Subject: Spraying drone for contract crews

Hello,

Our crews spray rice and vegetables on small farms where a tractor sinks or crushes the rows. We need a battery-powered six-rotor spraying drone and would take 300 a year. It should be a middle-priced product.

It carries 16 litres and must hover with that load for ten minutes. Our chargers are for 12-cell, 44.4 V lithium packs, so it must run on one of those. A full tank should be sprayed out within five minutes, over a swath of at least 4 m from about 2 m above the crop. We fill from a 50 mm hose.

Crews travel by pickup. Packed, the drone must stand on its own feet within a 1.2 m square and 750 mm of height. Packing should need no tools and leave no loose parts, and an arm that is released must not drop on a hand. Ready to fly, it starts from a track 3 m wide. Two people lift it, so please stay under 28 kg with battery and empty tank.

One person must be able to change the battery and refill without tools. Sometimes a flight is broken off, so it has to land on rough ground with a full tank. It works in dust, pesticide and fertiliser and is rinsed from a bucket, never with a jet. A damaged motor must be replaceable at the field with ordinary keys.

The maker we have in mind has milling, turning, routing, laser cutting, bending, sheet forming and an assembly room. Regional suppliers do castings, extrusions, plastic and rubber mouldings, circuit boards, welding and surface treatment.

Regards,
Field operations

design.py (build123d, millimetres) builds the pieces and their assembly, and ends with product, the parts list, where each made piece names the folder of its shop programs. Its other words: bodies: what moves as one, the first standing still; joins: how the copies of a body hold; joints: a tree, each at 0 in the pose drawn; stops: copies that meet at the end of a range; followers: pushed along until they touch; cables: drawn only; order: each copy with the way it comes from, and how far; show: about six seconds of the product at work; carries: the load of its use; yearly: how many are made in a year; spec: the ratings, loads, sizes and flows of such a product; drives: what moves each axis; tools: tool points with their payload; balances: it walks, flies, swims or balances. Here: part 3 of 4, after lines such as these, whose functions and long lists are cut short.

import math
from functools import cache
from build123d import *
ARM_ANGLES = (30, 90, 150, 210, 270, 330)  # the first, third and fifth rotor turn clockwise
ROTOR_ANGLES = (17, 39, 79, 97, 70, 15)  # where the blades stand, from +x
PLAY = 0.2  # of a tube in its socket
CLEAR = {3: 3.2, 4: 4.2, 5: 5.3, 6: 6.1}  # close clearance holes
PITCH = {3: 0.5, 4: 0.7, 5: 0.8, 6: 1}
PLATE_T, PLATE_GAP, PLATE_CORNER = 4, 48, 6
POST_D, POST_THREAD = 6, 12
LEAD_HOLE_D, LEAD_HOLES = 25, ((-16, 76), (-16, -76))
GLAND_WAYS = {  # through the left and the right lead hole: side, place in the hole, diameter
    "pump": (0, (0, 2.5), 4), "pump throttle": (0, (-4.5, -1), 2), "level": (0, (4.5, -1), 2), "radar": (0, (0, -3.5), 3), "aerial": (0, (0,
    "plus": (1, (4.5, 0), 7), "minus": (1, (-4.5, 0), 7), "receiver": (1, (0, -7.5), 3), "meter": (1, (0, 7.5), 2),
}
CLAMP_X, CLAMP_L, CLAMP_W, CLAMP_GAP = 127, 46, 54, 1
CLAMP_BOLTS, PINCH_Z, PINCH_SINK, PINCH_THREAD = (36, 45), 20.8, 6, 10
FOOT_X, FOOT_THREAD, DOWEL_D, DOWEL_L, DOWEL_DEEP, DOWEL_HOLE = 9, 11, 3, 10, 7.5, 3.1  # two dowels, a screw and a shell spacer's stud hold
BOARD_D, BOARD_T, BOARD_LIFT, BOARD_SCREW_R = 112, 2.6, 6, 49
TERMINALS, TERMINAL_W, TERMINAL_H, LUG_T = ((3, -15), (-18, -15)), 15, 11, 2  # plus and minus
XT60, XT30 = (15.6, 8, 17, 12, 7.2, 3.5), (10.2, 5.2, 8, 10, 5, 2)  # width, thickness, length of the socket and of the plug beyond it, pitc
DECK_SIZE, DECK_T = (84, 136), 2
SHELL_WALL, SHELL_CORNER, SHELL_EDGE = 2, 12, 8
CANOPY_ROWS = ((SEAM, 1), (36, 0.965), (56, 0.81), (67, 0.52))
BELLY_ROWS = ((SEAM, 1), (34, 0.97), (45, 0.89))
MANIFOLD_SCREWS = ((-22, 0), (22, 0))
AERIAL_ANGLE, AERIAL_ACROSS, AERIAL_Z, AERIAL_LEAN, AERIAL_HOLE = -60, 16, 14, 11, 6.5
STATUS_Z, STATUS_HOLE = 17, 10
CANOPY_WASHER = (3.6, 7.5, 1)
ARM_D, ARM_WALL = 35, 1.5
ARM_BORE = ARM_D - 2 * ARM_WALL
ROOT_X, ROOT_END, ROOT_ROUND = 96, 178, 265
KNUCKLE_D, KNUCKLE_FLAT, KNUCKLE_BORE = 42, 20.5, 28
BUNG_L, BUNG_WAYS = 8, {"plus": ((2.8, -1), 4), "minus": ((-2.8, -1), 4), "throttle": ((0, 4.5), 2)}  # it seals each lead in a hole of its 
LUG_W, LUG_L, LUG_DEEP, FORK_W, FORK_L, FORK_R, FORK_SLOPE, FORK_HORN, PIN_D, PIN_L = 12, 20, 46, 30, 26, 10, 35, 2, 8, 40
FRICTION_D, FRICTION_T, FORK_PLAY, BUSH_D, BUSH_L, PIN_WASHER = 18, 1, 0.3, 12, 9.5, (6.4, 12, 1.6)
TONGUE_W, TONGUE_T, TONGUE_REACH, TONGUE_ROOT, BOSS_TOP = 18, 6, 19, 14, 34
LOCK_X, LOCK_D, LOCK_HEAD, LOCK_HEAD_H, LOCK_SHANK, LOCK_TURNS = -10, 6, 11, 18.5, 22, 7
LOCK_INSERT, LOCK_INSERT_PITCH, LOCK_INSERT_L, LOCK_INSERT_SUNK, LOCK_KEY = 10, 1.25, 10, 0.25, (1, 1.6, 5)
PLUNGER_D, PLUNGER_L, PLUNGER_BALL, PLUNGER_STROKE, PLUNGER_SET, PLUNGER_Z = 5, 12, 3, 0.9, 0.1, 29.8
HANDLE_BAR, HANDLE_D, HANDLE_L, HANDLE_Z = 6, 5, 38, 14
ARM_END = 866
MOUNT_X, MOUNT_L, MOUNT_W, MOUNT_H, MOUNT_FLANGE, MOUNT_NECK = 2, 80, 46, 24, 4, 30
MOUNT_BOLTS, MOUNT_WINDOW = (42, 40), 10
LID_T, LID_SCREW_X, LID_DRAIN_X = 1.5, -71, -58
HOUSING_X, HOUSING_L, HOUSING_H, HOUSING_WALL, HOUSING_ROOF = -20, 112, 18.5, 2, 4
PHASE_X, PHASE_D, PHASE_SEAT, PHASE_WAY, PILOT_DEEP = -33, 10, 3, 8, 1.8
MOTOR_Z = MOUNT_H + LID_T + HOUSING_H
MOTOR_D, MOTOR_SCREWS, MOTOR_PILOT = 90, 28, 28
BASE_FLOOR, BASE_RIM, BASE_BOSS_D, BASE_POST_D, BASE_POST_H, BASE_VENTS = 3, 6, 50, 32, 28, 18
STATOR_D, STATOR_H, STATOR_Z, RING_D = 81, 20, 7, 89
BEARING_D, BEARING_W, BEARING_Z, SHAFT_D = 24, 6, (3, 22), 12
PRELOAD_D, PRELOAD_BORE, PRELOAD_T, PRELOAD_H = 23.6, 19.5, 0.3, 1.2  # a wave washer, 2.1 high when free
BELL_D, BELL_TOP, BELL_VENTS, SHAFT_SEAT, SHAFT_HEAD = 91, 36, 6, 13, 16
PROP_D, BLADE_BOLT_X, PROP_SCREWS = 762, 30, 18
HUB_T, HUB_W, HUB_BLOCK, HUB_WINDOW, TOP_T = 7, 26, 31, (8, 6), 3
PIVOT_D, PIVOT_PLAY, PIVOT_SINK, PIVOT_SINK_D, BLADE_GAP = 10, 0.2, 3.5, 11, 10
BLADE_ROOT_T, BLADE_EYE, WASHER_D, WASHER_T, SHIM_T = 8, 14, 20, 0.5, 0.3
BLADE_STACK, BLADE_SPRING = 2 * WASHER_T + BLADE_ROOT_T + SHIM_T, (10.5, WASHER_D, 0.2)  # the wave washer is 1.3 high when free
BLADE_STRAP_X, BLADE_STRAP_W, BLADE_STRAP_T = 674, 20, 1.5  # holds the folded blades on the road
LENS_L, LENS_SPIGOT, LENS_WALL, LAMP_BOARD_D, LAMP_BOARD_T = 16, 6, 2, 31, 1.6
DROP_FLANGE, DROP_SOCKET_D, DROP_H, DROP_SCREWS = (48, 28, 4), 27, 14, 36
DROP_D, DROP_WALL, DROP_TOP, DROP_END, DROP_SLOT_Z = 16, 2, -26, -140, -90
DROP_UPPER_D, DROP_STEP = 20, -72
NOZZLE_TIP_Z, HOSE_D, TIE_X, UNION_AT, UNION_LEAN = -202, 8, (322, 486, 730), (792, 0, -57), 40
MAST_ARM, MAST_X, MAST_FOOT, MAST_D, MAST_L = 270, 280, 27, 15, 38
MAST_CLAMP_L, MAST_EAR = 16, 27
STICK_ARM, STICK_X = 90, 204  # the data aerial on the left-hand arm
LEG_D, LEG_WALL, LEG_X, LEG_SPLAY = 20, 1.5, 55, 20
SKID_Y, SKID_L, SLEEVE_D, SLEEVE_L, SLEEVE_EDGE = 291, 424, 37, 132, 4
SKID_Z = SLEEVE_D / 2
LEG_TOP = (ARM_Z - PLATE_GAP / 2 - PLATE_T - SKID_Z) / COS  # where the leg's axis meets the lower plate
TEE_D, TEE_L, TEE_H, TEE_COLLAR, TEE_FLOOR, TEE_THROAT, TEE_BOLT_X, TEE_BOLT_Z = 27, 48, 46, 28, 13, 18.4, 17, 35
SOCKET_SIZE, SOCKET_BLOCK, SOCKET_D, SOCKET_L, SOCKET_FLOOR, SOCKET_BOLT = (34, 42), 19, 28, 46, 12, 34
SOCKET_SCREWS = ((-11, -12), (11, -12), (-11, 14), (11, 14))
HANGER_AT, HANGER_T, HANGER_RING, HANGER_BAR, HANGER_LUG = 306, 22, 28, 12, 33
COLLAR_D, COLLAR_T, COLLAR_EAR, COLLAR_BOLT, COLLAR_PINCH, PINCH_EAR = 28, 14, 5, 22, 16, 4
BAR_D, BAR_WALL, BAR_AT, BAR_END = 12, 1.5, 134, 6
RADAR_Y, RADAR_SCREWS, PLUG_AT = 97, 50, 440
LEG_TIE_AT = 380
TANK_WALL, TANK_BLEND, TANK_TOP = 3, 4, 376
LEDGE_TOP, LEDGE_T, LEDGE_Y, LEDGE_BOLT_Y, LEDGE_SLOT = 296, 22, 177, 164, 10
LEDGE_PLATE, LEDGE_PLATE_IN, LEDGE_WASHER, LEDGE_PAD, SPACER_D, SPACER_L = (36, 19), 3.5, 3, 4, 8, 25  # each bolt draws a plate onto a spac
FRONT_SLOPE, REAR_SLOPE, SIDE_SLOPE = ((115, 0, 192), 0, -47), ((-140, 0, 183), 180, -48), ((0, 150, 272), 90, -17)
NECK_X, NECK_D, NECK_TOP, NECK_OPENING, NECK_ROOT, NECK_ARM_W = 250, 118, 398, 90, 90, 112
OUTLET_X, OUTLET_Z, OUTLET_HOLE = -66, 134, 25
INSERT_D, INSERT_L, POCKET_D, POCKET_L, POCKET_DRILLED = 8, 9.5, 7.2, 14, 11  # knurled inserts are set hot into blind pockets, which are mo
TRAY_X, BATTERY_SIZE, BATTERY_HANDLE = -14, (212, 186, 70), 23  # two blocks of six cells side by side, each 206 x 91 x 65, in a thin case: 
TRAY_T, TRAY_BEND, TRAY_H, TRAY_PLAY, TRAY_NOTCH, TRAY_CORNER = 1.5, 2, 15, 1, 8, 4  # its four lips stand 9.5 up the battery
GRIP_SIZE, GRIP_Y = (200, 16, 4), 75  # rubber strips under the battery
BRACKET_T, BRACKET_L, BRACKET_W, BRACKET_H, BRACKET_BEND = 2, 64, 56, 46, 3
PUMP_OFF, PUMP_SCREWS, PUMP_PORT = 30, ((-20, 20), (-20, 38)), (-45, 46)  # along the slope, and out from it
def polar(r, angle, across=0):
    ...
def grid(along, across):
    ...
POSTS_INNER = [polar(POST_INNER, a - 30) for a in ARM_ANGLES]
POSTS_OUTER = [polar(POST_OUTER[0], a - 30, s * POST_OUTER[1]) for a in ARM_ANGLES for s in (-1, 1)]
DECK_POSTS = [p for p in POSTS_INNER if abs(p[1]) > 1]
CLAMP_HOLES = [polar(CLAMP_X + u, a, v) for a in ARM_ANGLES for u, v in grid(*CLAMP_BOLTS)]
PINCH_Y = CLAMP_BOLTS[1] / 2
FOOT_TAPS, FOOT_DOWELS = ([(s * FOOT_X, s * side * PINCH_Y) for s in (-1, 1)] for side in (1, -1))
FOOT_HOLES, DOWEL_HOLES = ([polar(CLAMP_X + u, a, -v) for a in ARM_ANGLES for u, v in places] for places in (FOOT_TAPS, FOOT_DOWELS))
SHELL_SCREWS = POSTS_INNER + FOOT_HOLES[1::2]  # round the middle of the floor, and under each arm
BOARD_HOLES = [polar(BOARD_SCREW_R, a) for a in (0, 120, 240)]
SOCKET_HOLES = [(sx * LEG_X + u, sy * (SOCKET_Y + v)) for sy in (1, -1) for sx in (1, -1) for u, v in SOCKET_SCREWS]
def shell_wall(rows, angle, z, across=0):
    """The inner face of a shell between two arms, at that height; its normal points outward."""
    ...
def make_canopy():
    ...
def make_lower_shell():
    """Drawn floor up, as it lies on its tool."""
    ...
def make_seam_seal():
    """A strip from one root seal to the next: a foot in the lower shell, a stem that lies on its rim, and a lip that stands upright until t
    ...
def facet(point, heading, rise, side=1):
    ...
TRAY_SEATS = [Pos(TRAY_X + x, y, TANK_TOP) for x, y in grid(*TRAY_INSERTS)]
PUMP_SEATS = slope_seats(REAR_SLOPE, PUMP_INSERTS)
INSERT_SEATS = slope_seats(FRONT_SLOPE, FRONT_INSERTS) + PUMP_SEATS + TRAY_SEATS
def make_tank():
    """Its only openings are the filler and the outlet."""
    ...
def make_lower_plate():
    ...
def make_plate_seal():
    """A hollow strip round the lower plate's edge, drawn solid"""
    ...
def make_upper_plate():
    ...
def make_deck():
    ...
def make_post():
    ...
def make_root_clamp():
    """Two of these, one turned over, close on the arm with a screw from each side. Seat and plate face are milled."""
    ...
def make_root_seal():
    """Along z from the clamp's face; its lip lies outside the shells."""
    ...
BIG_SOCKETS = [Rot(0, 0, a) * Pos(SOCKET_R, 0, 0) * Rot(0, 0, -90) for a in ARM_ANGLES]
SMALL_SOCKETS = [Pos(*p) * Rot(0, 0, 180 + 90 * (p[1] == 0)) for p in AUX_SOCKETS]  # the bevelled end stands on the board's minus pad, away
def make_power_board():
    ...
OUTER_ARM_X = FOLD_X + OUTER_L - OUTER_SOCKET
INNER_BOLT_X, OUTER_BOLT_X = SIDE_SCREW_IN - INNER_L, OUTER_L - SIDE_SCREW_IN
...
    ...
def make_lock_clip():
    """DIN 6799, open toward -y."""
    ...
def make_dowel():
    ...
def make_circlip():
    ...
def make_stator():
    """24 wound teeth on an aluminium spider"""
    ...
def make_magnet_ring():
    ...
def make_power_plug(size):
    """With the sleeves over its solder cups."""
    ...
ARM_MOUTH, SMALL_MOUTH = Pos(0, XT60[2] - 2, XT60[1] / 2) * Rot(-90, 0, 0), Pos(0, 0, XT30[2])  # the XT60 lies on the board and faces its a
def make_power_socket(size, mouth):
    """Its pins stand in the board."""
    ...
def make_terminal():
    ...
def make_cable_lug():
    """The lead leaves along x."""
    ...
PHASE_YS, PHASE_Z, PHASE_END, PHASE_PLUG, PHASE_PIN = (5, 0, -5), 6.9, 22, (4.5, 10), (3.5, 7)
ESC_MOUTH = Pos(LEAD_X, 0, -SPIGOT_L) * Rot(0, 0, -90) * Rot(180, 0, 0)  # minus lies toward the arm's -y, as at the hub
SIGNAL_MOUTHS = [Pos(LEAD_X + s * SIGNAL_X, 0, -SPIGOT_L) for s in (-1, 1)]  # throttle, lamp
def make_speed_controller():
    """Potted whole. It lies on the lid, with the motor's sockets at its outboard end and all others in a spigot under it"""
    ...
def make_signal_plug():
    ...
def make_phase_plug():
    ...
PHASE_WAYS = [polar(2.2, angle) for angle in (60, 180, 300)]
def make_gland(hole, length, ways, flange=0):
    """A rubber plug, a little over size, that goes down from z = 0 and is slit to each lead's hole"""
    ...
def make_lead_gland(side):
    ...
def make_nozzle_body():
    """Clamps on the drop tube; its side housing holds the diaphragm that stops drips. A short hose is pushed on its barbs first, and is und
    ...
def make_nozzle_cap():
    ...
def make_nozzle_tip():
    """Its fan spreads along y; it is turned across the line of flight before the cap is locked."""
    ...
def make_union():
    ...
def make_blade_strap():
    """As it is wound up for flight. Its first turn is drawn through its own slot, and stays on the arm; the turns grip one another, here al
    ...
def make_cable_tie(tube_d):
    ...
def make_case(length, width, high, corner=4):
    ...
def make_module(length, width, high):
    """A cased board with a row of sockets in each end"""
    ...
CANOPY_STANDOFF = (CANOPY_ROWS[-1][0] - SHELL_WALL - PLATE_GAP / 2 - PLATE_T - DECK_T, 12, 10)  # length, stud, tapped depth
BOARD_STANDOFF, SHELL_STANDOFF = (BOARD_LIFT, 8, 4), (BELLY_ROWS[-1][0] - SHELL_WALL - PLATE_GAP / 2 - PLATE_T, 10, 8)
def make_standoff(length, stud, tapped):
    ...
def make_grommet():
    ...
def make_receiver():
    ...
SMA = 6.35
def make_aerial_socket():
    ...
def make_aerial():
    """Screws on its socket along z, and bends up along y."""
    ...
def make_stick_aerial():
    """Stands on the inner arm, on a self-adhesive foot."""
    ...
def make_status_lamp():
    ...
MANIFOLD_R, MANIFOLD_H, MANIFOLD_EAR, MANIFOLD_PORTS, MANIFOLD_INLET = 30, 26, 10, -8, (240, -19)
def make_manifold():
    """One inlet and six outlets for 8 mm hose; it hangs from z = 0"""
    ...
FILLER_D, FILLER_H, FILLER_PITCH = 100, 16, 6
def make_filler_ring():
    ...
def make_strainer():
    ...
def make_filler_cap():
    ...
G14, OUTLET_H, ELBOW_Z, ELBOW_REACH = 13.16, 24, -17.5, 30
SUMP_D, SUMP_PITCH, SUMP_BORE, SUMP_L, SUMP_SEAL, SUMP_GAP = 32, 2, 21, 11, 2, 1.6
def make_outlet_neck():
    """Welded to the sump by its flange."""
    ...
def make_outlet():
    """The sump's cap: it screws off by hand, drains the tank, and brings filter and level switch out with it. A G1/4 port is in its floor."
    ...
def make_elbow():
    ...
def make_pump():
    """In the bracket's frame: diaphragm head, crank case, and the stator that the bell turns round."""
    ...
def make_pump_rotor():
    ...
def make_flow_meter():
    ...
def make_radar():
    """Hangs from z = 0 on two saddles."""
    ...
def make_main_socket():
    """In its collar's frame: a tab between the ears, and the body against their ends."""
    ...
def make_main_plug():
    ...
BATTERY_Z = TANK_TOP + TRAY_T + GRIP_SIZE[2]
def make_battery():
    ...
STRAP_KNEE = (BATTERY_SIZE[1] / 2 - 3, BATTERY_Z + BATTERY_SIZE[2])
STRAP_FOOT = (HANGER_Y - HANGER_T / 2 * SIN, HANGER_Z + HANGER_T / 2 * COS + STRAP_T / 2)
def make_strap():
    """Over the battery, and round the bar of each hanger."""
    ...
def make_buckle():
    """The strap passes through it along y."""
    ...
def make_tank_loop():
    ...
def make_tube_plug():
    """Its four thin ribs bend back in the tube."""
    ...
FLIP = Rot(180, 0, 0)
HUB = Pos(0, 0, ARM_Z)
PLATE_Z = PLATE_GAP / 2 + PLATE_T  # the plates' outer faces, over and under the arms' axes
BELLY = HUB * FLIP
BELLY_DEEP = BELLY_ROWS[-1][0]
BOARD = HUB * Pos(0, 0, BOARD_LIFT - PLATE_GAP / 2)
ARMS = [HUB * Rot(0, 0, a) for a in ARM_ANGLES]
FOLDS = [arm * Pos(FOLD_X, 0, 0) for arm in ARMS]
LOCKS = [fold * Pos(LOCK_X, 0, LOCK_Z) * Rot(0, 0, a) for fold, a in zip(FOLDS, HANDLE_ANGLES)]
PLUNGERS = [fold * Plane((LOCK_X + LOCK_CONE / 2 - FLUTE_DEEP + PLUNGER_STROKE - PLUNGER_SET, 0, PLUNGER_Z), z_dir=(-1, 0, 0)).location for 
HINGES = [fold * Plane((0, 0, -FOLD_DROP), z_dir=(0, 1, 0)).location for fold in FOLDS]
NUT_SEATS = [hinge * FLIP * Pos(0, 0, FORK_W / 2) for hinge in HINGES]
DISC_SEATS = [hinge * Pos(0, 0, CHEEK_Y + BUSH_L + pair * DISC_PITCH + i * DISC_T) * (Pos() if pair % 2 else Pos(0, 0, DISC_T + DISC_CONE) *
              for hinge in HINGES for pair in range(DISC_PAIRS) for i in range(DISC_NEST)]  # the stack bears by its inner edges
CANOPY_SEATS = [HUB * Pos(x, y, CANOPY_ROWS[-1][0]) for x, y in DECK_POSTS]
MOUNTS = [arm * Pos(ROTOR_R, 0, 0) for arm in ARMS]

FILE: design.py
CONTROLLERS = [mount * Pos(0, 0, MOUNT_H + LID_T) for mount in MOUNTS]
MOTORS = [mount * Pos(0, 0, MOTOR_Z) for mount in MOUNTS]
ROTORS = [motor * Rot(0, 0, turn - a) for motor, turn, a in zip(MOTORS, ROTOR_ANGLES, ARM_ANGLES)]
PROPS = [rotor * Pos(0, 0, BELL_TOP) for rotor in ROTORS]
PIVOTS = [prop * Rot(0, 0, a) * Pos(BLADE_BOLT_X, 0, HUB_T) for prop in PROPS for a in (0, 180)]
LAMPS = [arm * Plane.YZ.offset(ARM_END).location for arm in ARMS]
UNIONS = [arm * Pos(UNION_AT) * Rot(0, -UNION_LEAN, 0) for arm in ARMS]
MAST_K = ARM_ANGLES.index(MAST_ARM)
MAST = ARMS[MAST_K] * Pos(MAST_X, 0, 0)
SIDES = [Rot(0, 0, a) * Pos(0, SKID_Y, SKID_Z) * Rot(LEG_SPLAY, 0, 0) for a in (0, 180)]  # left, right
LEGS = [side * Pos(x, 0, 0) for side in SIDES for x in (LEG_X, -LEG_X)]  # front left, rear left, rear right, front right
TEES = [leg * Rot(0, 0, 180 * (k % 2)) for k, leg in enumerate(LEGS)]
COLLARS = [LEGS[0] * Pos(0, 0, BAR_AT), LEGS[3] * Pos(0, 0, BAR_AT), LEGS[2] * Pos(0, 0, PLUG_AT) * Rot(0, 0, 90)]
BAR = Pos(LEG_X, 0, BAR_Z)
BRACKET = facet(*REAR_SLOPE).location
NECK, OUTLET = Pos(NECK_X, 0, NECK_TOP), Pos(OUTLET_X, 0, OUTLET_Z)
AERIAL = HUB * shell_wall(CANOPY_ROWS, AERIAL_ANGLE, AERIAL_Z, AERIAL_ACROSS).location
STATUS = BELLY * shell_wall(BELLY_ROWS, 0, STATUS_Z).location
PORTS = [(BRACKET * Pos(s * (BRACKET_W - 16), *PUMP_PORT)).position for s in (-1, 1)]  # suction, pressure
METER_RUN = (PORTS[1] - Vector(0, 30, 0), Vector(-112, -168, 200))
METER = Plane(METER_RUN[0] * 0.6 + METER_RUN[1] * 0.4, x_dir=(0, -(METER_RUN[1] - METER_RUN[0]).Z, (METER_RUN[1] - METER_RUN[0]).Y), z_dir=METER_RUN[1] - METER_RUN[0]).location
STRAP_RUN = Vector(0, STRAP_FOOT[0] - STRAP_KNEE[0], STRAP_KNEE[1] - STRAP_FOOT[1]).normalized()
BUCKLE = Plane(Vector(0, -STRAP_FOOT[0], STRAP_FOOT[1]) + STRAP_RUN * 22, x_dir=(1, 0, 0), z_dir=Vector(1, 0, 0).cross(STRAP_RUN)).location
TANK_LOOPS = [facet(*SIDE_SLOPE, side).location * Pos(0, -10, 0) for side in (1, -1)]
CLAMPS = [arm * Pos(CLAMP_X, 0, 0) * turn for turn in (FLIP, Rot()) for arm in ARMS]  # the six lower halves, then the upper
STICK_K = ARM_ANGLES.index(STICK_ARM)
LEG_TIES = [LEGS[k] * Plane((0, 0, LEG_TIE_AT), (0, 0, 1), back).location for k, back in ((1, (1, 0, 0)), (2, (0, 1, 0)))]  # on the rear legs
LEDGE_BOLTS = [Pos(x, y, LEDGE_TOP - SPACER_L) * Rot(0, 0, 180 * (y < 0)) * FLIP for x, y in grid(2 * LEG_X, 2 * LEDGE_BOLT_Y)]
LEAD_PLACES = {name: Vector(LEAD_HOLES[side]) + Vector(place) for name, (side, place, _) in GLAND_WAYS.items()}
LUGS = [BOARD * Plane((*p, BOARD_T + TERMINAL_H), LEAD_PLACES[pole] - Vector(p), (0, 0, 1)).location for p, pole in zip(TERMINALS, ("plus", "minus"))]
PAD_T = 4
MODULES = {  # on the upper plate: bearing, distance from the centre, size
    "Power module": (180, 104, (38, 56, 16)), "Bus hub": (0, 104, (40, 56, 14)), "Radio": (300, 108, (28, 40, 13)), "Converter": (120, 108, (28, 40, 16)),
}
MODULE_AT = {name: HUB * Pos(*polar(r, a), PLATE_Z) * Rot(0, 0, a) for name, (a, r, _) in MODULES.items()}
CONTROLLER, CONTROLLER_SIZE = HUB * Pos(0, 0, PLATE_Z + DECK_T + PAD_T), (68, 54, 18)


def facing(point, way):
    """Where a screw's head or a nut bears, with z along way."""
    return Plane(point, z_dir=way).location


FASTENERS = {  # name: standard size, places. What has no ISO 10511 lock nut is set with medium threadlocker.
    "Clamp bolt": ("ISO4762 M4x65", [HUB * Pos(x, y, PLATE_Z) for x, y in CLAMP_HOLES]),
    "Clamp nut": ("ISO10511 M4", [HUB * Pos(x, y, -PLATE_Z) * FLIP for x, y in CLAMP_HOLES]),
    "Pinch screw": ("ISO4762 M3x30", [clamp * Pos(0, PINCH_Y, PINCH_Z) for clamp in CLAMPS]),
    "Foot screw": ("ISO7380 M3x12", [HUB * Pos(x, y, -PLATE_Z) * FLIP for x, y in FOOT_HOLES[::2]]),
    "Lower post screw": ("ISO7380 M3x10", [HUB * Pos(x, y, -PLATE_Z) * FLIP for x, y in POSTS_OUTER]),
    "Upper post screw": ("ISO7380 M3x10", [HUB * Pos(*p, PLATE_Z) for p in POSTS_OUTER + POSTS_INNER if p not in DECK_POSTS]),
    "Shell screw": ("ISO7380 M3x8", [HUB * Pos(x, y, -BELLY_DEEP) * FLIP for x, y in SHELL_SCREWS]),
    "Canopy screw": ("ISO7380 M3x10", [seat * Pos(0, 0, CANOPY_WASHER[2]) for seat in CANOPY_SEATS]),
    "Board screw": ("ISO7380 M3x6", [BOARD * Pos(x, y, BOARD_T) for x, y in BOARD_HOLES]),
    "Board nut": ("ISO4032 M3", [HUB * Pos(x, y, -PLATE_Z) * FLIP for x, y in BOARD_HOLES]),
    "Terminal screw": ("ISO7380 M6x10", [lug * Pos(0, 0, LUG_T) for lug in LUGS]),
    "Manifold screw": ("ISO7380 M4x10", [HUB * Pos(x, y, SHELL_WALL - BELLY_DEEP) for x, y in MANIFOLD_SCREWS]),
    "Socket screw": ("ISO4762 M4x12", [HUB * Pos(x, y, -PLATE_GAP / 2) for x, y in SOCKET_HOLES]),
    "Knuckle bolt": ("ISO7380 M3x5", [fold * facing((x, s * KNUCKLE_D / 2, 0), (0, s, 0)) for fold in FOLDS for x in (INNER_BOLT_X, OUTER_BOLT_X) for s in (-1, 1)]),
    "Hinge nut": ("ISO10511 M6", [seat * Pos(0, 0, PIN_WASHER[2]) for seat in NUT_SEATS]),
    "Mount bolt": ("ISO4762 M3x60", [mount * Pos(x, y, -MOUNT_H) * FLIP for mount in MOUNTS for x, y in grid(*MOUNT_BOLTS)]),
    "Lid screw": ("ISO7380 M3x8", [mount * Pos(LID_SCREW_X, 0, MOUNT_H) * FLIP for mount in MOUNTS]),
    "Motor screw": ("ISO7380 M4x10", [motor * Pos(x, y, -HOUSING_ROOF) * FLIP for motor in MOTORS for x, y in grid(MOTOR_SCREWS, MOTOR_SCREWS)]),
    "Propeller screw": ("ISO4762 M3x25", [prop * Pos(x, y, HUB_T + BLADE_GAP + TOP_T) for prop in PROPS for x, y in grid(PROP_SCREWS, PROP_SCREWS)]),
    "Blade screw": ("ISO7380 M6x25", [pivot * Pos(0, 0, PIVOT_SINK - HUB_T) * FLIP for pivot in PIVOTS]),
    "Blade nut": ("ISO10511 M6", [pivot * Pos(0, 0, BLADE_GAP + TOP_T) for pivot in PIVOTS]),
    "Drop screw": ("ISO4762 M3x12", [mount * Pos(s * DROP_SCREWS / 2, 0, -MOUNT_H - DROP_FLANGE[2]) * FLIP for mount in MOUNTS for s in (-1, 1)]),
    "Drop set screw": ("ISO4026 M3x4", [mount * facing((0, -DROP_UPPER_D / 2 - 4, -MOUNT_H - DROP_SET_Z), (0, -1, 0)) for mount in MOUNTS]),
    "Mast screw": ("ISO4762 M3x16", [MAST * Pos(0, -MAST_EAR, SLIT / 2 + MAST_EAR_T)]),
    "Leg bolt": ("ISO7380 M4x35", [tee * facing((SOCKET_FLAT, 0, LEG_TOP - SOCKET_BOLT), (1, 0, 0)) for tee in TEES]),
    "Leg nut": ("ISO10511 M4", [tee * facing((-SOCKET_FLAT, 0, LEG_TOP - SOCKET_BOLT), (-1, 0, 0)) for tee in TEES]),
    "Tee bolt": ("ISO7380 M4x35", [leg * facing((x * (1 - 2 * (k % 2)), TEE_BOSS, z), (0, 1, 0)) for k, leg in enumerate(LEGS) for x, z in TEE_BOLTS]),
    "Tee nut": ("ISO10511 M4", [leg * facing((x * (1 - 2 * (k % 2)), -TEE_BOSS, z), (0, -1, 0)) for k, leg in enumerate(LEGS) for x, z in TEE_BOLTS]),
    "Hanger screw": ("ISO7380 M5x30", [tee * facing((SOCKET_FLAT, 0, HANGER_AT), (1, 0, 0)) for tee in TEES]),

    "Collar screw": ("ISO4762 M3x12", [collar * facing((PINCH_X, COLLAR_PINCH, 0), (1, 0, 0)) for collar in COLLARS]),
    "Collar bolt": ("ISO4762 M4x30", [collar * facing((COLLAR_W / 2, -COLLAR_BOLT, 0), (1, 0, 0)) for collar in COLLARS]),
    "Collar nut": ("ISO10511 M4", [collar * facing((-COLLAR_W / 2, -COLLAR_BOLT, 0), (-1, 0, 0)) for collar in COLLARS]),
    "Radar screw": ("ISO7380 M3x20", [BAR * Pos(0, RADAR_Y + s * RADAR_SCREWS / 2, BAR_D / 2) for s in (-1, 1)]),
    "Tank bolt": ("ISO4762 M5x40", [place * Pos(0, 0, LEDGE_WASHER) for place in LEDGE_BOLTS]),
    "Tray screw": ("ISO7380 M5x10", [seat * Pos(0, 0, TRAY_T) for seat in TRAY_SEATS]),
    "Bracket screw": ("ISO7380 M5x10", [seat * Pos(0, 0, BRACKET_T) for seat in PUMP_SEATS]),
    "Pump screw": ("ISO7380 M4x10", [BRACKET * facing((s * (BRACKET_W / 2 + BRACKET_T), y, z), (s, 0, 0)) for s in (-1, 1) for y, z in PUMP_SCREWS]),
}


def fasteners(name):
    size, places = FASTENERS[name]
    return copies(make_screw(size) if "x" in size else make_nut(size), places)


def copies(piece, places, shift=Location()):
    return [place * shift * piece for place in places]


if __name__ == "__main__":
    blade_pivots = [[p * Pos(0, 0, WASHER_T + BLADE_ROOT_T / 2) for k, p in enumerate(PIVOTS) if k // 2 % 2 == hand] for hand in (0, 1)]
    bearing_seats = [motor * Pos(0, 0, z) for motor in MOTORS for z in BEARING_Z]
    tips = [side * Rot(0, s * 90, 0) for side in SIDES for s in (1, -1)]
    assembly = Compound(children=[
        HUB * Pos(0, 0, -PLATE_Z) * make_lower_plate(),  # Lower plate-1
        HUB * Pos(0, 0, PLATE_GAP / 2) * make_upper_plate(),  # Upper plate-1
        HUB * Pos(0, 0, -PLATE_Z) * make_plate_seal(),  # Plate seal-1
        HUB * Pos(*LEAD_HOLES[0], -PLATE_GAP / 2) * make_lead_gland(0),  # Left gland-1
        HUB * Pos(*LEAD_HOLES[1], -PLATE_GAP / 2) * make_lead_gland(1),  # Right gland-1
        *copies(make_post(), [HUB * Pos(x, y, -PLATE_GAP / 2) for x, y in POSTS_OUTER + POSTS_INNER]),  # Post
        *copies(make_root_clamp(), CLAMPS),  # Root clamp
        *copies(make_dowel(), [HUB * Pos(x, y, DOWEL_DEEP - 1 - PLATE_GAP / 2 - DOWEL_L) for x, y in DOWEL_HOLES]),  # Dowel
        *copies(make_root_seal(), ARMS, Plane.YZ.offset(CLAMP_X + CLAMP_L / 2).location),  # Root seal
        HUB * make_canopy(),  # Canopy-1
        *copies(make_ring(*CANOPY_WASHER), CANOPY_SEATS),  # Canopy washer
        BELLY * make_lower_shell(),  # Lower shell-1
        *copies(make_seam_seal(), ARMS, Rot(0, 0, 30)),  # Seam seal
        *copies(make_standoff(*SHELL_STANDOFF), [HUB * Pos(x, y, -PLATE_Z) * FLIP for x, y in SHELL_SCREWS]),  # Shell spacer
        *copies(make_grommet(), [HUB * Pos(x, y, -BELLY_DEEP) for x, y in LEAD_HOLES]),  # Grommet
        STATUS * make_status_lamp(),  # Status lamp-1
        AERIAL * make_aerial_socket(),  # Aerial socket-1
        AERIAL * Pos(0, 0, SHELL_WALL) * Rot(0, 0, AERIAL_LEAN) * make_aerial(),  # Aerial-1
        ARMS[STICK_K] * Pos(ROOT_X, 0, 0) * make_stick_aerial(),  # Data aerial-1
        BOARD * make_power_board(),  # Power board-1
        *copies(make_standoff(*BOARD_STANDOFF), [BOARD * Pos(x, y, -BOARD_LIFT) for x, y in BOARD_HOLES]),  # Board standoff
        *copies(make_power_socket(XT60, ARM_MOUTH), [BOARD * p for p in BIG_SOCKETS], Pos(0, 0, BOARD_T)),  # Arm socket
        *copies(make_power_plug(XT60), [BOARD * p for p in BIG_SOCKETS], Pos(0, 0, BOARD_T) * ARM_MOUTH),  # Arm plug
        *copies(make_power_socket(XT30, SMALL_MOUTH), [BOARD * p for p in SMALL_SOCKETS], Pos(0, 0, BOARD_T)),  # Small socket
        *copies(make_power_plug(XT30), [BOARD * p for p in SMALL_SOCKETS[:3]], Pos(0, 0, BOARD_T) * SMALL_MOUTH),  # Small plug
        *copies(make_terminal(), [BOARD * Pos(*p, BOARD_T) for p in TERMINALS]),  # Terminal
        *copies(make_cable_lug(), LUGS),  # Cable lug
        HUB * Pos(0, 0, PLATE_Z) * make_deck(),  # Deck-1
        *copies(make_standoff(*CANOPY_STANDOFF), [HUB * Pos(x, y, PLATE_Z + DECK_T) for x, y in DECK_POSTS]),  # Canopy standoff
        CONTROLLER * Pos(0, 0, -PAD_T) * make_case(60, 48, PAD_T),  # Damping pad-1
        CONTROLLER * make_module(*CONTROLLER_SIZE),  # Flight controller-1
        MODULE_AT["Power module"] * make_module(*MODULES["Power module"][2]),  # Power module-1
        MODULE_AT["Bus hub"] * make_module(*MODULES["Bus hub"][2]),  # Bus hub-1
        MODULE_AT["Radio"] * make_module(*MODULES["Radio"][2]),  # Radio-1
        MODULE_AT["Converter"] * make_module(*MODULES["Converter"][2]),  # Converter-1
        HUB * Pos(0, 0, -BELLY_DEEP) * make_manifold(),  # Manifold-1
        *copies(make_inner_arm(), ARMS, Plane.YZ.offset(ROOT_X).location),  # Inner arm
        *copies(make_gland(ARM_BORE, BUNG_L, BUNG_WAYS.values(), 2), ARMS, Plane((ROOT_X, 0, 0), (0, -1, 0), (-1, 0, 0)).location),  # Arm bung
        *copies(make_inner_knuckle(), FOLDS),  # Inner knuckle
        *copies(make_outer_knuckle(), FOLDS),  # Outer knuckle
        *copies(make_hinge_pin(), HINGES, Pos(0, 0, -FORK_W / 2)),  # Hinge pin
        *copies(make_ring(*PIN_WASHER), NUT_SEATS),  # Hinge washer
        *copies(make_ring(PIN_D + 0.02, BUSH_D - 0.03, BUSH_L), HINGES, Pos(0, 0, CHEEK_Y)),  # Hinge bush
        *copies(make_ring(PIN_D + 0.2, FRICTION_D, FRICTION_T), [hinge * Pos(0, 0, z) for hinge in HINGES for z in (-CHEEK_Y, LUG_W / 2)]),  # Friction washer
        *copies(make_disc_spring(), DISC_SEATS),  # Disc spring
        *copies(make_lock_insert(), FOLDS, Pos(LOCK_X, 0, LOCK_INSERT_Z)),  # Lock insert
        *copies(make_lock_clip(), FOLDS, Pos(LOCK_X, 0, LOCK_Z + LOCK_CLIP_Z) * Rot(0, 0, 90)),  # Lock clip
        *copies(make_plunger(), PLUNGERS),  # Plunger
        *copies(make_plunger_ball(), PLUNGERS, Pos(0, 0, PLUNGER_STROKE - PLUNGER_SET - PLUNGER_BALL / 2)),  # Plunger ball
        *copies(make_lock_screw(), LOCKS),  # Lock screw
        *copies(make_lock_handle(), LOCKS, facing((-LOCK_HEAD / 2, 0, HANDLE_Z), (1, 0, 0))),  # Lock handle
        *copies(make_outer_arm(), ARMS, Pos(OUTER_ARM_X, 0, 0)),  # Outer arm
        *copies(make_saddle(), MOUNTS),  # Saddle
        *copies(make_clamp_cap(), MOUNTS, FLIP),  # Clamp cap
        *copies(make_housing_lid(), MOUNTS, Pos(0, 0, MOUNT_H)),  # Housing lid
        *copies(make_housing(), MOUNTS, Pos(0, 0, MOUNT_H + LID_T)),  # Housing
        *copies(make_speed_controller(), CONTROLLERS),  # Speed controller
        *copies(make_power_plug(XT60), CONTROLLERS, ESC_MOUTH),  # Controller plug
        *copies(make_signal_plug(), [unit * mouth for unit in CONTROLLERS for mouth in SIGNAL_MOUTHS]),  # Signal plug
        *copies(make_phase_plug(), [unit * facing((PHASE_END, y, PHASE_Z), (1, 0, 0)) for unit in CONTROLLERS for y in PHASE_YS]),  # Phase plug
        *copies(make_gland(PHASE_D, PHASE_SEAT, [(p, 3) for p in PHASE_WAYS]), MOTORS, Pos(PHASE_X, 0, 0)),  # Phase grommet
        *copies(make_motor_base(), MOTORS),  # Motor base
        *copies(make_stator(), MOTORS, Pos(0, 0, STATOR_Z)),  # Stator
        *copies(make_ring(15.9, BEARING_D, BEARING_W), bearing_seats),  # Bearing outer ring
        *copies(make_ring(SHAFT_D, 15.8, BEARING_W), bearing_seats),  # Bearing inner ring
        *copies(make_wave_washer(PRELOAD_BORE, PRELOAD_D, PRELOAD_T, PRELOAD_H), MOTORS, Pos(0, 0, PRELOAD_Z)),  # Bearing spring
        *copies(make_magnet_ring(), ROTORS, Pos(0, 0, STATOR_Z)),  # Magnet ring
        *copies(make_bell_cap(), ROTORS),  # Bell cap
        *copies(make_rotor_shaft(), ROTORS),  # Rotor shaft
        *copies(make_circlip(), ROTORS, Pos(0, 0, BEARING_Z[0] - 1)),  # Circlip
        *copies(make_prop_hub(), PROPS),  # Propeller hub
        *copies(make_prop_plate(), PROPS, Pos(0, 0, HUB_T + BLADE_GAP)),  # Propeller plate
        *copies(make_blade_cw(), blade_pivots[0]),  # Clockwise blade
        *copies(make_blade_ccw(), blade_pivots[1]),  # Anticlockwise blade
        *copies(make_ring(CLEAR[6], PIVOT_D, BLADE_GAP), PIVOTS),  # Blade sleeve
        *copies(make_ring(PIVOT_D + PIVOT_PLAY, WASHER_D, WASHER_T), [p * Pos(0, 0, z) for p in PIVOTS for z in (0, WASHER_T + BLADE_ROOT_T)]),  # Blade washer
        *copies(make_ring(PIVOT_D + PIVOT_PLAY, WASHER_D, SHIM_T), PIVOTS, Pos(0, 0, 2 * WASHER_T + BLADE_ROOT_T)),  # Blade shim
        *copies(make_wave_washer(*BLADE_SPRING, BLADE_GAP - BLADE_STACK), PIVOTS, Pos(0, 0, BLADE_STACK)),  # Blade spring
        *copies(make_lamp_lens(), LAMPS),  # Lamp lens
        *copies(make_lamp_board(), LAMPS, Pos(0, 0, -LENS_SPIGOT - LAMP_BOARD_T)),  # Lamp board
        *copies(make_drop_flange(), MOUNTS, Pos(0, 0, -MOUNT_H) * FLIP),  # Drop flange
        *copies(make_drop_tube(), MOUNTS, Pos(0, 0, DROP_END)),  # Drop tube
        *copies(make_nozzle_body(), MOUNTS),  # Nozzle body
        *copies(make_nozzle_tip(), [mount * Rot(0, 0, -a) for mount, a in zip(MOUNTS, ARM_ANGLES)]),  # Nozzle tip
        *copies(make_nozzle_cap(), MOUNTS),  # Nozzle cap
        *copies(make_union(), UNIONS),  # Hose union
        *copies(make_cable_tie(ARM_D), [arm * Pos(x, 0, 0) for arm in ARMS for x in TIE_X]),  # Cable tie
        *copies(make_cable_tie(LEG_D), LEG_TIES),  # Leg tie
        *copies(make_blade_strap(), [arm * Pos(BLADE_STRAP_X, 0, 0) for arm in ARMS]),  # Blade strap
        MAST * make_mast_clamp(),  # Mast clamp-1
        MAST * Pos(0, 0, MAST_FOOT) * make_mast(),  # Mast-1
        MAST * Pos(0, 0, MAST_FOOT + MAST_L) * make_receiver(),  # Satellite receiver-1
        *copies(make_leg_socket(), LEGS, Pos(0, 0, LEG_TOP)),  # Leg socket
        *copies(make_leg(), LEGS, Pos(0, 0, TEE_FLOOR)),  # Leg
        *copies(make_tee(), TEES),  # Tee
        *copies(make_skid(), SIDES, Pos(-SKID_L / 2, 0, 0)),  # Skid
        *copies(make_sleeve(), tips, Pos(0, 0, SKID_L / 2 + 2 - SLEEVE_L)),  # Sleeve
        *copies(make_tube_plug(), tips, Pos(0, 0, SKID_L / 2)),  # Skid plug
        *copies(make_hanger(), SIDES, Pos(0, 0, HANGER_AT)),  # Hanger
        *copies(make_collar(), COLLARS),  # Collar
        BAR * Pos(0, -BAR_L / 2, 0) * make_cross_bar(),  # Cross bar-1
        BAR * Pos(0, RADAR_Y, 0) * make_radar(),  # Radar-1
        COLLARS[2] * make_main_socket(),  # Main socket-1
        COLLARS[2] * make_main_plug(),  # Main plug-1
        Pos(0, 0, 0) * make_tank(),  # Tank-1
        *copies(make_ring(5, INSERT_D, INSERT_L), INSERT_SEATS, FLIP),  # Tank insert
        *copies(make_ring(CLEAR[5], SPACER_D, SPACER_L), LEDGE_BOLTS, FLIP),  # Tank spacer
        *copies(make_tank_pad(), LEDGE_BOLTS, Pos(0, 0, -LEDGE_PAD)),  # Tank pad
        *copies(make_tank_washer(), LEDGE_BOLTS),  # Tank washer
        NECK * make_filler_ring(),  # Filler ring-1
        NECK * make_strainer(),  # Strainer-1
        NECK * make_filler_cap(),  # Filler cap-1
        OUTLET * make_outlet_neck(),  # Outlet neck-1
        OUTLET * Pos(0, 0, -SUMP_L - SUMP_GAP) * make_ring(SUMP_BORE, SUMP_D - 1, SUMP_SEAL),  # Outlet seal-1
        OUTLET * make_outlet(),  # Outlet-1
        OUTLET * Pos(0, 0, -OUTLET_H) * make_elbow(),  # Outlet elbow-1
        BRACKET * make_pump_bracket(),  # Pump bracket-1
        BRACKET * make_pump(),  # Pump-1
        BRACKET * facing((0, 0, PUMP_OFF), (0, 1, 0)) * make_pump_rotor(),  # Pump rotor-1
        METER * make_flow_meter(),  # Flow meter-1
        Pos(TRAY_X, 0, TANK_TOP) * make_battery_tray(),  # Battery tray-1
        *copies(make_case(*GRIP_SIZE), [Pos(TRAY_X, s * GRIP_Y, TANK_TOP + TRAY_T) for s in (-1, 1)]),  # Battery grip
        Pos(TRAY_X, 0, BATTERY_Z) * make_battery(),  # Battery-1
        Pos(0, 0, 0) * make_strap(),  # Battery strap-1
        BUCKLE * make_buckle(),  # Strap buckle-1
        *copies(make_tank_loop(), TANK_LOOPS),  # Tank loop
        *fasteners("Clamp bolt"),  # Clamp bolt
        *fasteners("Clamp nut"),  # Clamp nut
        *fasteners("Pinch screw"),  # Pinch screw
        *fasteners("Foot screw"),  # Foot screw
        *fasteners("Lower post screw"),  # Lower post screw
        *fasteners("Upper post screw"),  # Upper post screw
        *fasteners("Shell screw"),  # Shell screw
        *fasteners("Canopy screw"),  # Canopy screw
        *fasteners("Board screw"),  # Board screw
        *fasteners("Board nut"),  # Board nut
        *fasteners("Terminal screw"),  # Terminal screw
        *fasteners("Manifold screw"),  # Manifold screw
        *fasteners("Socket screw"),  # Socket screw
        *fasteners("Knuckle bolt"),  # Knuckle bolt
        *fasteners("Hinge nut"),  # Hinge nut
        *fasteners("Mount bolt"),  # Mount bolt
        *fasteners("Lid screw"),  # Lid screw
        *fasteners("Motor screw"),  # Motor screw
        *fasteners("Propeller screw"),  # Propeller screw
        *fasteners("Blade screw"),  # Blade screw
        *fasteners("Blade nut"),  # Blade nut
        *fasteners("Drop screw"),  # Drop screw
        *fasteners("Drop set screw"),  # Drop set screw
        *fasteners("Mast screw"),  # Mast screw
        *fasteners("Leg bolt"),  # Leg bolt
        *fasteners("Leg nut"),  # Leg nut
        *fasteners("Tee bolt"),  # Tee bolt
        *fasteners("Tee nut"),  # Tee nut
        *fasteners("Hanger screw"),  # Hanger screw
        *fasteners("Collar screw"),  # Collar screw
        *fasteners("Collar bolt"),  # Collar bolt
        *fasteners("Collar nut"),  # Collar nut
        *fasteners("Radar screw"),  # Radar screw
        *fasteners("Tank bolt"),  # Tank bolt
        *fasteners("Tray screw"),  # Tray screw
        *fasteners("Bracket screw"),  # Bracket screw
        *fasteners("Pump screw"),  # Pump screw
    ])


# ---------------------------------------------------------------- the product


def at(place, *point):
    return [round(v, 2) for v in (place * Pos(*point)).position]


def way(place, *direction):
    return [round(v, 4) for v in (place * Pos(*direction)).position - place.position]


def of(name, k=0, each=1):
    """The copies of a piece that belong to the k-th arm, leg or side."""
    return [f"{name}-{k * each + i + 1}" for i in range(each)]


def one(name, k=0):
    return f"{name}-{k + 1}"


def every(name):
    return of(name, 0, len(FASTENERS[name][1]))


def blades(k):
    return of("Anticlockwise blade" if k % 2 else "Clockwise blade", k // 2, 2)


def thread(d, start, end, male=False, pitch=None):
    return {"male": male, "d": d, "pitch": pitch or PITCH[d], "from": list(start), "to": list(end)}


def side_threads(x):
    return [thread(3, (x, s * KNUCKLE_D / 2, 0), (x, s * (ARM_D + PLAY) / 2, 0)) for s in (-1, 1)]


def made(name, material, finish, *threads):
    return name, {"folder": name.lower().replace(" ", "_"), "material": material, "finish": finish, **({"threads": list(threads)} if threads else {})}


def bought(name, sold_as, material, finish, grams, *threads, **more):
    return name, {"bought": sold_as, "material": material, "finish": finish, "grams": grams, **({"threads": list(threads)} if threads else {}), **more}


LAMINATE = "phenolic laminate"
BLADE_PLASTIC = "PBT-GF30"
ALUMINIUM, PROFILE, STAINLESS, SCREW_STEEL = "aluminium 6061-T6", "aluminium 6063-T6", "stainless steel 303", "stainless steel 420"
BLACK, SILVER, MATT, PLASTIC, RED = "black anodised", "aluminium", "#1c1c1e plastic", "black plastic", "#b0121e plastic"
PUMP_NAME = "diaphragm pump with brushless motor and controller, 44 V 60 W, 5 l/min, 6 bar"
MOTOR_NAME = "frameless outrunner motor 8120, wound stator and rotor, 89 x 26, 24 slots, 28 poles, 100 KV, 44 V, 55 A peak"
STRAP_NAME = "webbing strap 20 mm with cam buckle"
NOZZLE_NAME = "spray nozzle with diaphragm check valve, quick cap and 110-015 flat fan tip"  # 0.6 l/min at 3 bar
PLUNGER_NAME = "ball plunger M5 x 12, slot, stainless, with thread-locking patch, 6 to 12 N"
BATTERY_NAME = "lithium polymer battery pack {} x {} x {}, 12S 44.4 V 22 Ah, in a case with handle, protection board and thermistor".format(BATTERY_SIZE[0] + BATTERY_HANDLE, *BATTERY_SIZE[1:])
AERIAL_NAME = "whip aerial 2.4 GHz with SMA bulkhead socket"

PIECES = dict([
    made("Lower plate", LAMINATE, MATT), made("Upper plate", LAMINATE, MATT), made("Deck", LAMINATE, MATT), made("Battery tray", "aluminium 5052-H32", BLACK),
    made("Post", ALUMINIUM, "red anodised", thread(3, (0, 0, 0), (0, 0, POST_THREAD)), thread(3, (0, 0, PLATE_GAP), (0, 0, PLATE_GAP - POST_THREAD))),
    made("Root clamp", PROFILE, BLACK, thread(3, (0, -PINCH_Y, CLAMP_GAP / 2), (0, -PINCH_Y, PINCH_THREAD)),
         *(thread(3, (*p, PLATE_GAP / 2), (*p, PLATE_GAP / 2 - FOOT_THREAD)) for p in FOOT_TAPS)), made("Root seal", "rubber EPDM", "black rubber"),
    made("Canopy", "ASA", RED), made("Lower shell", "ASA", RED),
    made("Power board", "FR4", "green"), made("Lamp board", "FR4", "white"),
    made("Inner arm", ALUMINIUM, BLACK), made("Outer arm", ALUMINIUM, BLACK),
    made("Inner knuckle", ALUMINIUM, BLACK, thread(LOCK_INSERT, (LOCK_X, 0, KNUCKLE_FLAT), (LOCK_X, 0, KNUCKLE_BORE / 2), pitch=LOCK_INSERT_PITCH), *side_threads(INNER_BOLT_X)),
    made("Outer knuckle", ALUMINIUM, BLACK, thread(PLUNGER_D, (TONGUE_ROOT, 0, PLUNGER_Z), (0, 0, PLUNGER_Z)), *side_threads(OUTER_BOLT_X)),
    made("Lock screw", SCREW_STEEL, "blackened steel", thread(LOCK_D, (0, 0, -1.5), (0, 0, LOCK_THREAD_END), True)), made("Lock handle", SCREW_STEEL, "blackened steel"),
    made("Saddle", PROFILE, SILVER), made("Clamp cap", PROFILE, SILVER, *(thread(3, (s * DROP_SCREWS / 2, 0, MOUNT_H), (s * DROP_SCREWS / 2, 0, ARM_D / 2)) for s in (-1, 1))),
    made("Housing", ALUMINIUM, SILVER, *(thread(3, (*p, 0), (*p, HOUSING_THREAD)) for p in HOUSING_TAPS)), made("Housing lid", "aluminium 5052-H32", SILVER),
    made("Motor base", ALUMINIUM, SILVER, *(thread(4, (*p, 0), (*p, STATOR_Z)) for p in grid(MOTOR_SCREWS, MOTOR_SCREWS))),
    made("Bell cap", ALUMINIUM, SILVER, *(thread(3, (*p, BELL_TOP), (*p, BASE_POST_H + 1.5)) for p in grid(PROP_SCREWS, PROP_SCREWS))),
    made("Rotor shaft", STAINLESS, "stainless steel"),
    made("Propeller hub", ALUMINIUM, SILVER), made("Propeller plate", ALUMINIUM, SILVER),
    made("Clockwise blade", BLADE_PLASTIC, MATT), made("Anticlockwise blade", BLADE_PLASTIC, MATT),
    made("Lamp lens", "PC", "#5fe0a8 plastic"),
    made("Drop flange", ALUMINIUM, BLACK, thread(3, (0, DROP_SOCKET_D / 2, DROP_SET_Z), (0, DROP_UPPER_D / 2, DROP_SET_Z))), made("Drop tube", ALUMINIUM, BLACK),
    made("Mast clamp", ALUMINIUM, BLACK, thread(5, (0, 0, MAST_FOOT), (0, 0, ARM_D / 2)), thread(3, (0, -MAST_EAR, -SLIT / 2), (0, -MAST_EAR, -SLIT / 2 - MAST_EAR_T))),
    made("Mast", ALUMINIUM, SILVER, thread(5, (0, 0, -2), (0, 0, -MAST_STUD), True)),
    made("Leg socket", ALUMINIUM, BLACK, *(thread(4, at(LEVEL.location, *p, 0), at(LEVEL.location, *p, -SOCKET_THREAD)) for p in SOCKET_SCREWS)),
    made("Leg", ALUMINIUM, BLACK), made("Skid", ALUMINIUM, BLACK), made("Cross bar", ALUMINIUM, BLACK),
    made("Collar", ALUMINIUM, BLACK, thread(3, (-SLIT / 2, COLLAR_PINCH, 0), (-PINCH_X, COLLAR_PINCH, 0))),

    made("Hanger", ALUMINIUM, BLACK, *(thread(5, at(HANGER_SEAT.location, *p, 0), at(HANGER_SEAT.location, *p, 13)) for p in HANGER_TAPS),
         *(thread(5, (s * (LEG_X - LEG_D / 2), 0, 0), (s * (LEG_X + SOCKET_FLAT - HANGER_THREAD), 0, 0)) for s in (-1, 1))),
    made("Tee", "PA6-GF30", PLASTIC), made("Sleeve", "foam", "black foam"),
    made("Tank", "HDPE", "#efe8d6 plastic"), made("Pump bracket", "aluminium 5052-H32", BLACK),
    made("Tank washer", ALUMINIUM, BLACK), made("Tank pad", "rubber EPDM", "black rubber"),
    bought("Stator", MOTOR_NAME, "copper on silicon steel", "copper", 390),
    bought("Magnet ring", MOTOR_NAME, "steel ring with neodymium magnets", "#2a2826 paint", 118),
    ("Bearing outer ring", {"bought": "BEARING 6901"}), ("Bearing inner ring", {"bought": "BEARING 6901"}),
    bought("Circlip", "shaft circlip DIN 471 12 x 1, groove 11.5 x 1.1", "spring steel", "blackened spring steel", 0.5, flexible=True),
    bought("Speed controller", "potted brushless speed controller 44 V 80 A, with XT60, bullet and signal sockets and a 12 V lamp output", "epoxy and FR4", PLASTIC, 62),
    bought("Controller plug", "XT60 cable plug, 60 A", "PA6", "#e8b818 plastic", 4), bought("Signal plug", "keyed and sealed three-pin cable plug, 2 A", "PA6", "white plastic", 0.4),
    bought("Phase plug", "bullet plug 3.5 mm with sleeve, 60 A", "brass", "gold", 0.8),
    bought("Bearing spring", "wave spring washer for bearing 6901, 23.6 x 19.5 x 0.3, 35 N", "spring steel", "bright steel", 0.3, flexible=True),
    bought("Hinge pin", "shoulder screw 8 x 40, M6, ISO 7379, stainless", "stainless steel 304", "stainless steel", 23.4, thread(6, (0, 0, 0), (0, 0, -SHOULDER_THREAD), True)),
    ("Hinge washer", {"bought": "ISO7089 M6", "material": "stainless steel 304", "finish": "stainless steel"}),
    bought("Hinge bush", "ground spacer sleeve 8 x 12 x 9.5, outside f7, stainless", "stainless steel 303", "stainless steel", 4.7),
    bought("Friction washer", "bronze friction washer 8.2 x 18 x 1", "phosphor bronze", "bronze", 1.8),
    bought("Disc spring", "disc spring DIN 2093, 18 x 8.2 x 1, 1.5 high, 1400 N, stainless", "stainless spring steel 301", "stainless steel", 1.6),
    bought("Lock insert", "key-locking thread insert M6 in M10 x 1.25, 10 long, two keys, stainless", "stainless steel 303", "stainless steel", 3.8,
           thread(LOCK_INSERT, (0, 0, LOCK_INSERT_L), (0, 0, 0), True, LOCK_INSERT_PITCH), thread(LOCK_D, (0, 0, LOCK_INSERT_L), (0, 0, 0))),
    bought("Plunger", PLUNGER_NAME, "stainless steel 303", "stainless steel", 1.4, thread(PLUNGER_D, (0, 0, -PLUNGER_L), (0, 0, 0), True)),
    bought("Plunger ball", PLUNGER_NAME, "hardened stainless steel", "stainless steel", 0.11),
    ("Lock clip", {"bought": "DIN6799 3.2", "material": "stainless spring steel 301", "finish": "stainless steel"}),
    bought("Blade spring", "wave spring washer 20 x 10.5 x 0.2, three waves, 60 N", "stainless spring steel 301", "stainless steel", 0.36, flexible=True),
    ("Dowel", {"bought": "ISO2338 3x10", "material": "stainless steel 304", "finish": "stainless steel"}),
    bought("Blade sleeve", "ground spacer sleeve 6.1 x 10 x 10, stainless", "stainless steel 303", "stainless steel", 3.9),
    bought("Blade washer", "ptfe washer 10.2 x 20 x 0.5", "PTFE", "white plastic", 0.25), bought("Blade shim", "shim washer 10.2 x 20 x 0.3, stainless", "stainless steel 304", "stainless steel", 0.55),
    bought("Nozzle body", NOZZLE_NAME, "PP", PLASTIC, 19), bought("Nozzle cap", NOZZLE_NAME, "acetal (POM)", "#1f8a55 plastic", 8), bought("Nozzle tip", NOZZLE_NAME, "acetal (POM)", "#1f8a55 plastic", 3),
    bought("Hose union", "push-in union for 8 mm hose, 10 bar", "acetal (POM)", PLASTIC, 5),
    bought("Cable tie", "cable tie 3.6 x 200, nylon, 180 N", "pa66", "black nylon", 1, flexible=True), bought("Leg tie", "cable tie 3.6 x 140, nylon, 180 N", "pa66", "black nylon", 0.7, flexible=True),
    bought("Tank spacer", "aluminium round spacer M5 x 25, plain, outside 8", "aluminium", "plain aluminium", 1.9),
    *(bought(name, f"hexagon standoff M3 x {length:g}, male-female, stud {stud}", "aluminium", "plain aluminium", grams,
             thread(3, (0, 0, 0), (0, 0, -stud), True), thread(3, (0, 0, length), (0, 0, length - tapped)))
      for name, (length, stud, tapped), grams in (("Canopy standoff", CANOPY_STANDOFF, 2.5), ("Board standoff", BOARD_STANDOFF, 0.5), ("Shell spacer", SHELL_STANDOFF, 1.1))),
    bought("Grommet", "rubber grommet for a 25 mm hole, 25 x 19, 2 mm panel", "rubber", "black rubber", 3, flexible=True),
    bought("Phase grommet", "slit sealing insert for a 10 mm hole, three leads of 3 mm", "silicone", "black rubber", 0.2),
    bought("Left gland", "slit sealing insert for a 25 mm hole, five leads of 1.4 to 4 mm", "rubber EPDM", "black rubber", 5),
    bought("Right gland", "slit sealing insert for a 25 mm hole, four leads of 2 to 7 mm", "rubber EPDM", "black rubber", 4),
    bought("Arm bung", "slit sealing insert for a 32 mm bore, three leads of 2 to 4 mm", "rubber EPDM", "black rubber", 9),
    bought("Seam seal", "self-adhesive lip seal strip 14 x 3.3, lip 1.2 thick, cut to length", "rubber EPDM", "black rubber", 3.2, flexible=True),
    bought("Canopy washer", "bonded sealing washer M3, 3.6 x 7.5 x 1, stainless ring with EPDM lip", "stainless steel 304", "stainless steel", 0.2),
    bought("Plate seal", "self-adhesive hollow D-section seal strip 4 x 6.5, cut to length", "rubber EPDM", "black rubber", 16),
    bought("Battery grip", "self-adhesive rubber strip 200 x 16 x 4", "rubber EPDM", "black rubber", 15),
    bought("Status lamp", "panel LED lamp 10 mm, 5 V 0.3 W", "PC", "#3a1014 plastic", 3),
    bought("Aerial socket", AERIAL_NAME, "brass", "gold", 3, thread(SMA, (0, 0, 0), (0, 0, 8), True, 0.706)),
    bought("Aerial", AERIAL_NAME, "TPE", PLASTIC, 7, thread(SMA, (0, 0, 0), (0, 0, 7), False, 0.706)),
    bought("Arm socket", "XT60PW right-angle board socket, 60 A", "PA6", "#e8b818 plastic", 4), bought("Arm plug", "XT60 cable plug, 60 A", "PA6", "#e8b818 plastic", 4),
    bought("Small socket", "XT30 board socket, 15 A", "PA6", "#e8b818 plastic", 1), bought("Small plug", "XT30 cable plug, 15 A", "PA6", "#e8b818 plastic", 1),
    bought("Terminal", "press-fit board terminal M6, 36 pins, 350 A", "brass", "tin", 20, thread(6, (0, 0, TERMINAL_H), (0, 0, 1))),
    bought("Cable lug", "bare ring terminal 10 mm2, M6", "copper, tinned", "tin", 3.6),
    bought("Main socket", "anti-spark power socket with mounting tab, 60 V 150 A, 330 A peak", "PA6", "#8a5a1c plastic", 28),
    bought("Main plug", "anti-spark power plug, 60 V 150 A, 330 A peak", "PA6", PLASTIC, 48),
    bought("Damping pad", "self-adhesive damping foam pad 60 x 48 x 4", "foam", "grey foam", 2),
    bought("Flight controller", "flight controller 5 V 3 W with inertial sensors and barometer", "aluminium", BLACK, 85),
    bought("Power module", "power module 44 V to 5 V 3 A, fused, with voltage sensor", "aluminium", BLACK, 40),
    bought("Bus hub", "CAN bus hub 12 V 1 W", "ABS", PLASTIC, 35),
    bought("Radio", "radio receiver 2.4 GHz and data link 915 MHz, 5 V 1 W", "ABS", PLASTIC, 18),
    bought("Converter", "voltage converter 44 V to 12 V 3 A, fused", "aluminium", BLACK, 32),
    bought("Satellite receiver", "satellite receiver with compass, 5 V 0.5 W", "ASA", "white plastic", 34),
    bought("Radar", "height radar 24 GHz, 12 V 2 W", "ASA", PLASTIC, 110, *(thread(3, (0, s * RADAR_SCREWS / 2, -BAR_D / 2), (0, s * RADAR_SCREWS / 2, -16)) for s in (-1, 1))),
    bought("Manifold", "push-in manifold, one inlet and six outlets for 8 mm hose, 10 bar", "acetal (POM)", PLASTIC, 36, *(thread(4, (*p, 0), (*p, -MANIFOLD_EAR)) for p in MANIFOLD_SCREWS)),
    bought("Skid plug", "tube end plug or cap, plug for tube dia. 20 x 1-2", "polyethylene", "grey plastic", 1.5, flexible=True),
    bought("Tank insert", "knurled heat-set insert M5 x 9.5 for soft plastics, knurl 8.5, hole 8", "brass", "brass", 2.6, thread(5, (0, 0, 0), (0, 0, INSERT_L))),
    bought("Filler ring", "weld-on tank neck ring 100 mm", "HDPE", "#efe8d6 plastic", 38, thread(FILLER_D, (0, 0, 3), (0, 0, FILLER_H), True, FILLER_PITCH)),
    bought("Filler cap", "vented tank cap 100 mm with gasket", "PP", PLASTIC, 68, thread(FILLER_D, (0, 0, 3), (0, 0, FILLER_H), False, FILLER_PITCH)),
    bought("Strainer", "filler strainer basket 90 mm", "PP", "white plastic", 20),
    bought("Outlet neck", "weld-on tank neck M32 x 2", "HDPE", "#efe8d6 plastic", 6, thread(SUMP_D, (0, 0, -3), (0, 0, -SUMP_L), True, SUMP_PITCH)),
    bought("Outlet seal", "flat sealing washer 21 x 31 x 2", "rubber EPDM", "black rubber", 1),
    bought("Outlet", "screw-off sump cap M32 x 2 with G1/4 port, 50 mesh filter and plug-in level switch", "PP", "#efe8d6 plastic", 32,
           thread(SUMP_D, (0, 0, -3), (0, 0, -SUMP_L - SUMP_GAP), False, SUMP_PITCH), thread(G14, (0, 0, -OUTLET_H), (0, 0, -14), False, 1.337)),
    bought("Outlet elbow", "push-in elbow G1/4, 12 mm tube, 10 bar", "PBT", PLASTIC, 26, thread(G14, (0, 0, 0), (0, 0, 7), True, 1.337)),
    bought("Pump", PUMP_NAME, "PA6-GF30", PLASTIC, 290, *(thread(4, (s * BRACKET_W / 2, y, z), (s * (BRACKET_W / 2 - 10), y, z)) for s in (-1, 1) for y, z in PUMP_SCREWS)),
    bought("Pump rotor", PUMP_NAME, "steel", "black paint", 70),
    bought("Flow meter", "turbine flow meter 5 V, 0.3 to 6 l/min, for 8 mm hose", "acetal (POM)", PLASTIC, 28),
    bought("Battery", BATTERY_NAME, "lithium polymer cells", "#4a4d52 plastic", 5400),
    bought("Blade strap", "hook-and-loop cinch strap 20 x 550 x 1.5, with slot", "fabric", "#3a1216 fabric", 7, flexible=True),
    bought("Battery strap", STRAP_NAME, "fabric", "#3a1216 fabric", 16, flexible=True), bought("Strap buckle", STRAP_NAME, "zinc", "chrome", 16),
    bought("Tank loop", "weld-on strap loop 28 mm", "HDPE", PLASTIC, 1.3),
    bought("Data aerial", "stick aerial 915 MHz with self-adhesive foot", "TPE", PLASTIC, 5),
    *((name, {"bought": size, "material": "stainless steel 304", "finish": "stainless steel"}) for name, (size, _) in FASTENERS.items()),
])

bodies, joints, stops, followers, drives, joins = {"frame": []}, [], [], [], [], []
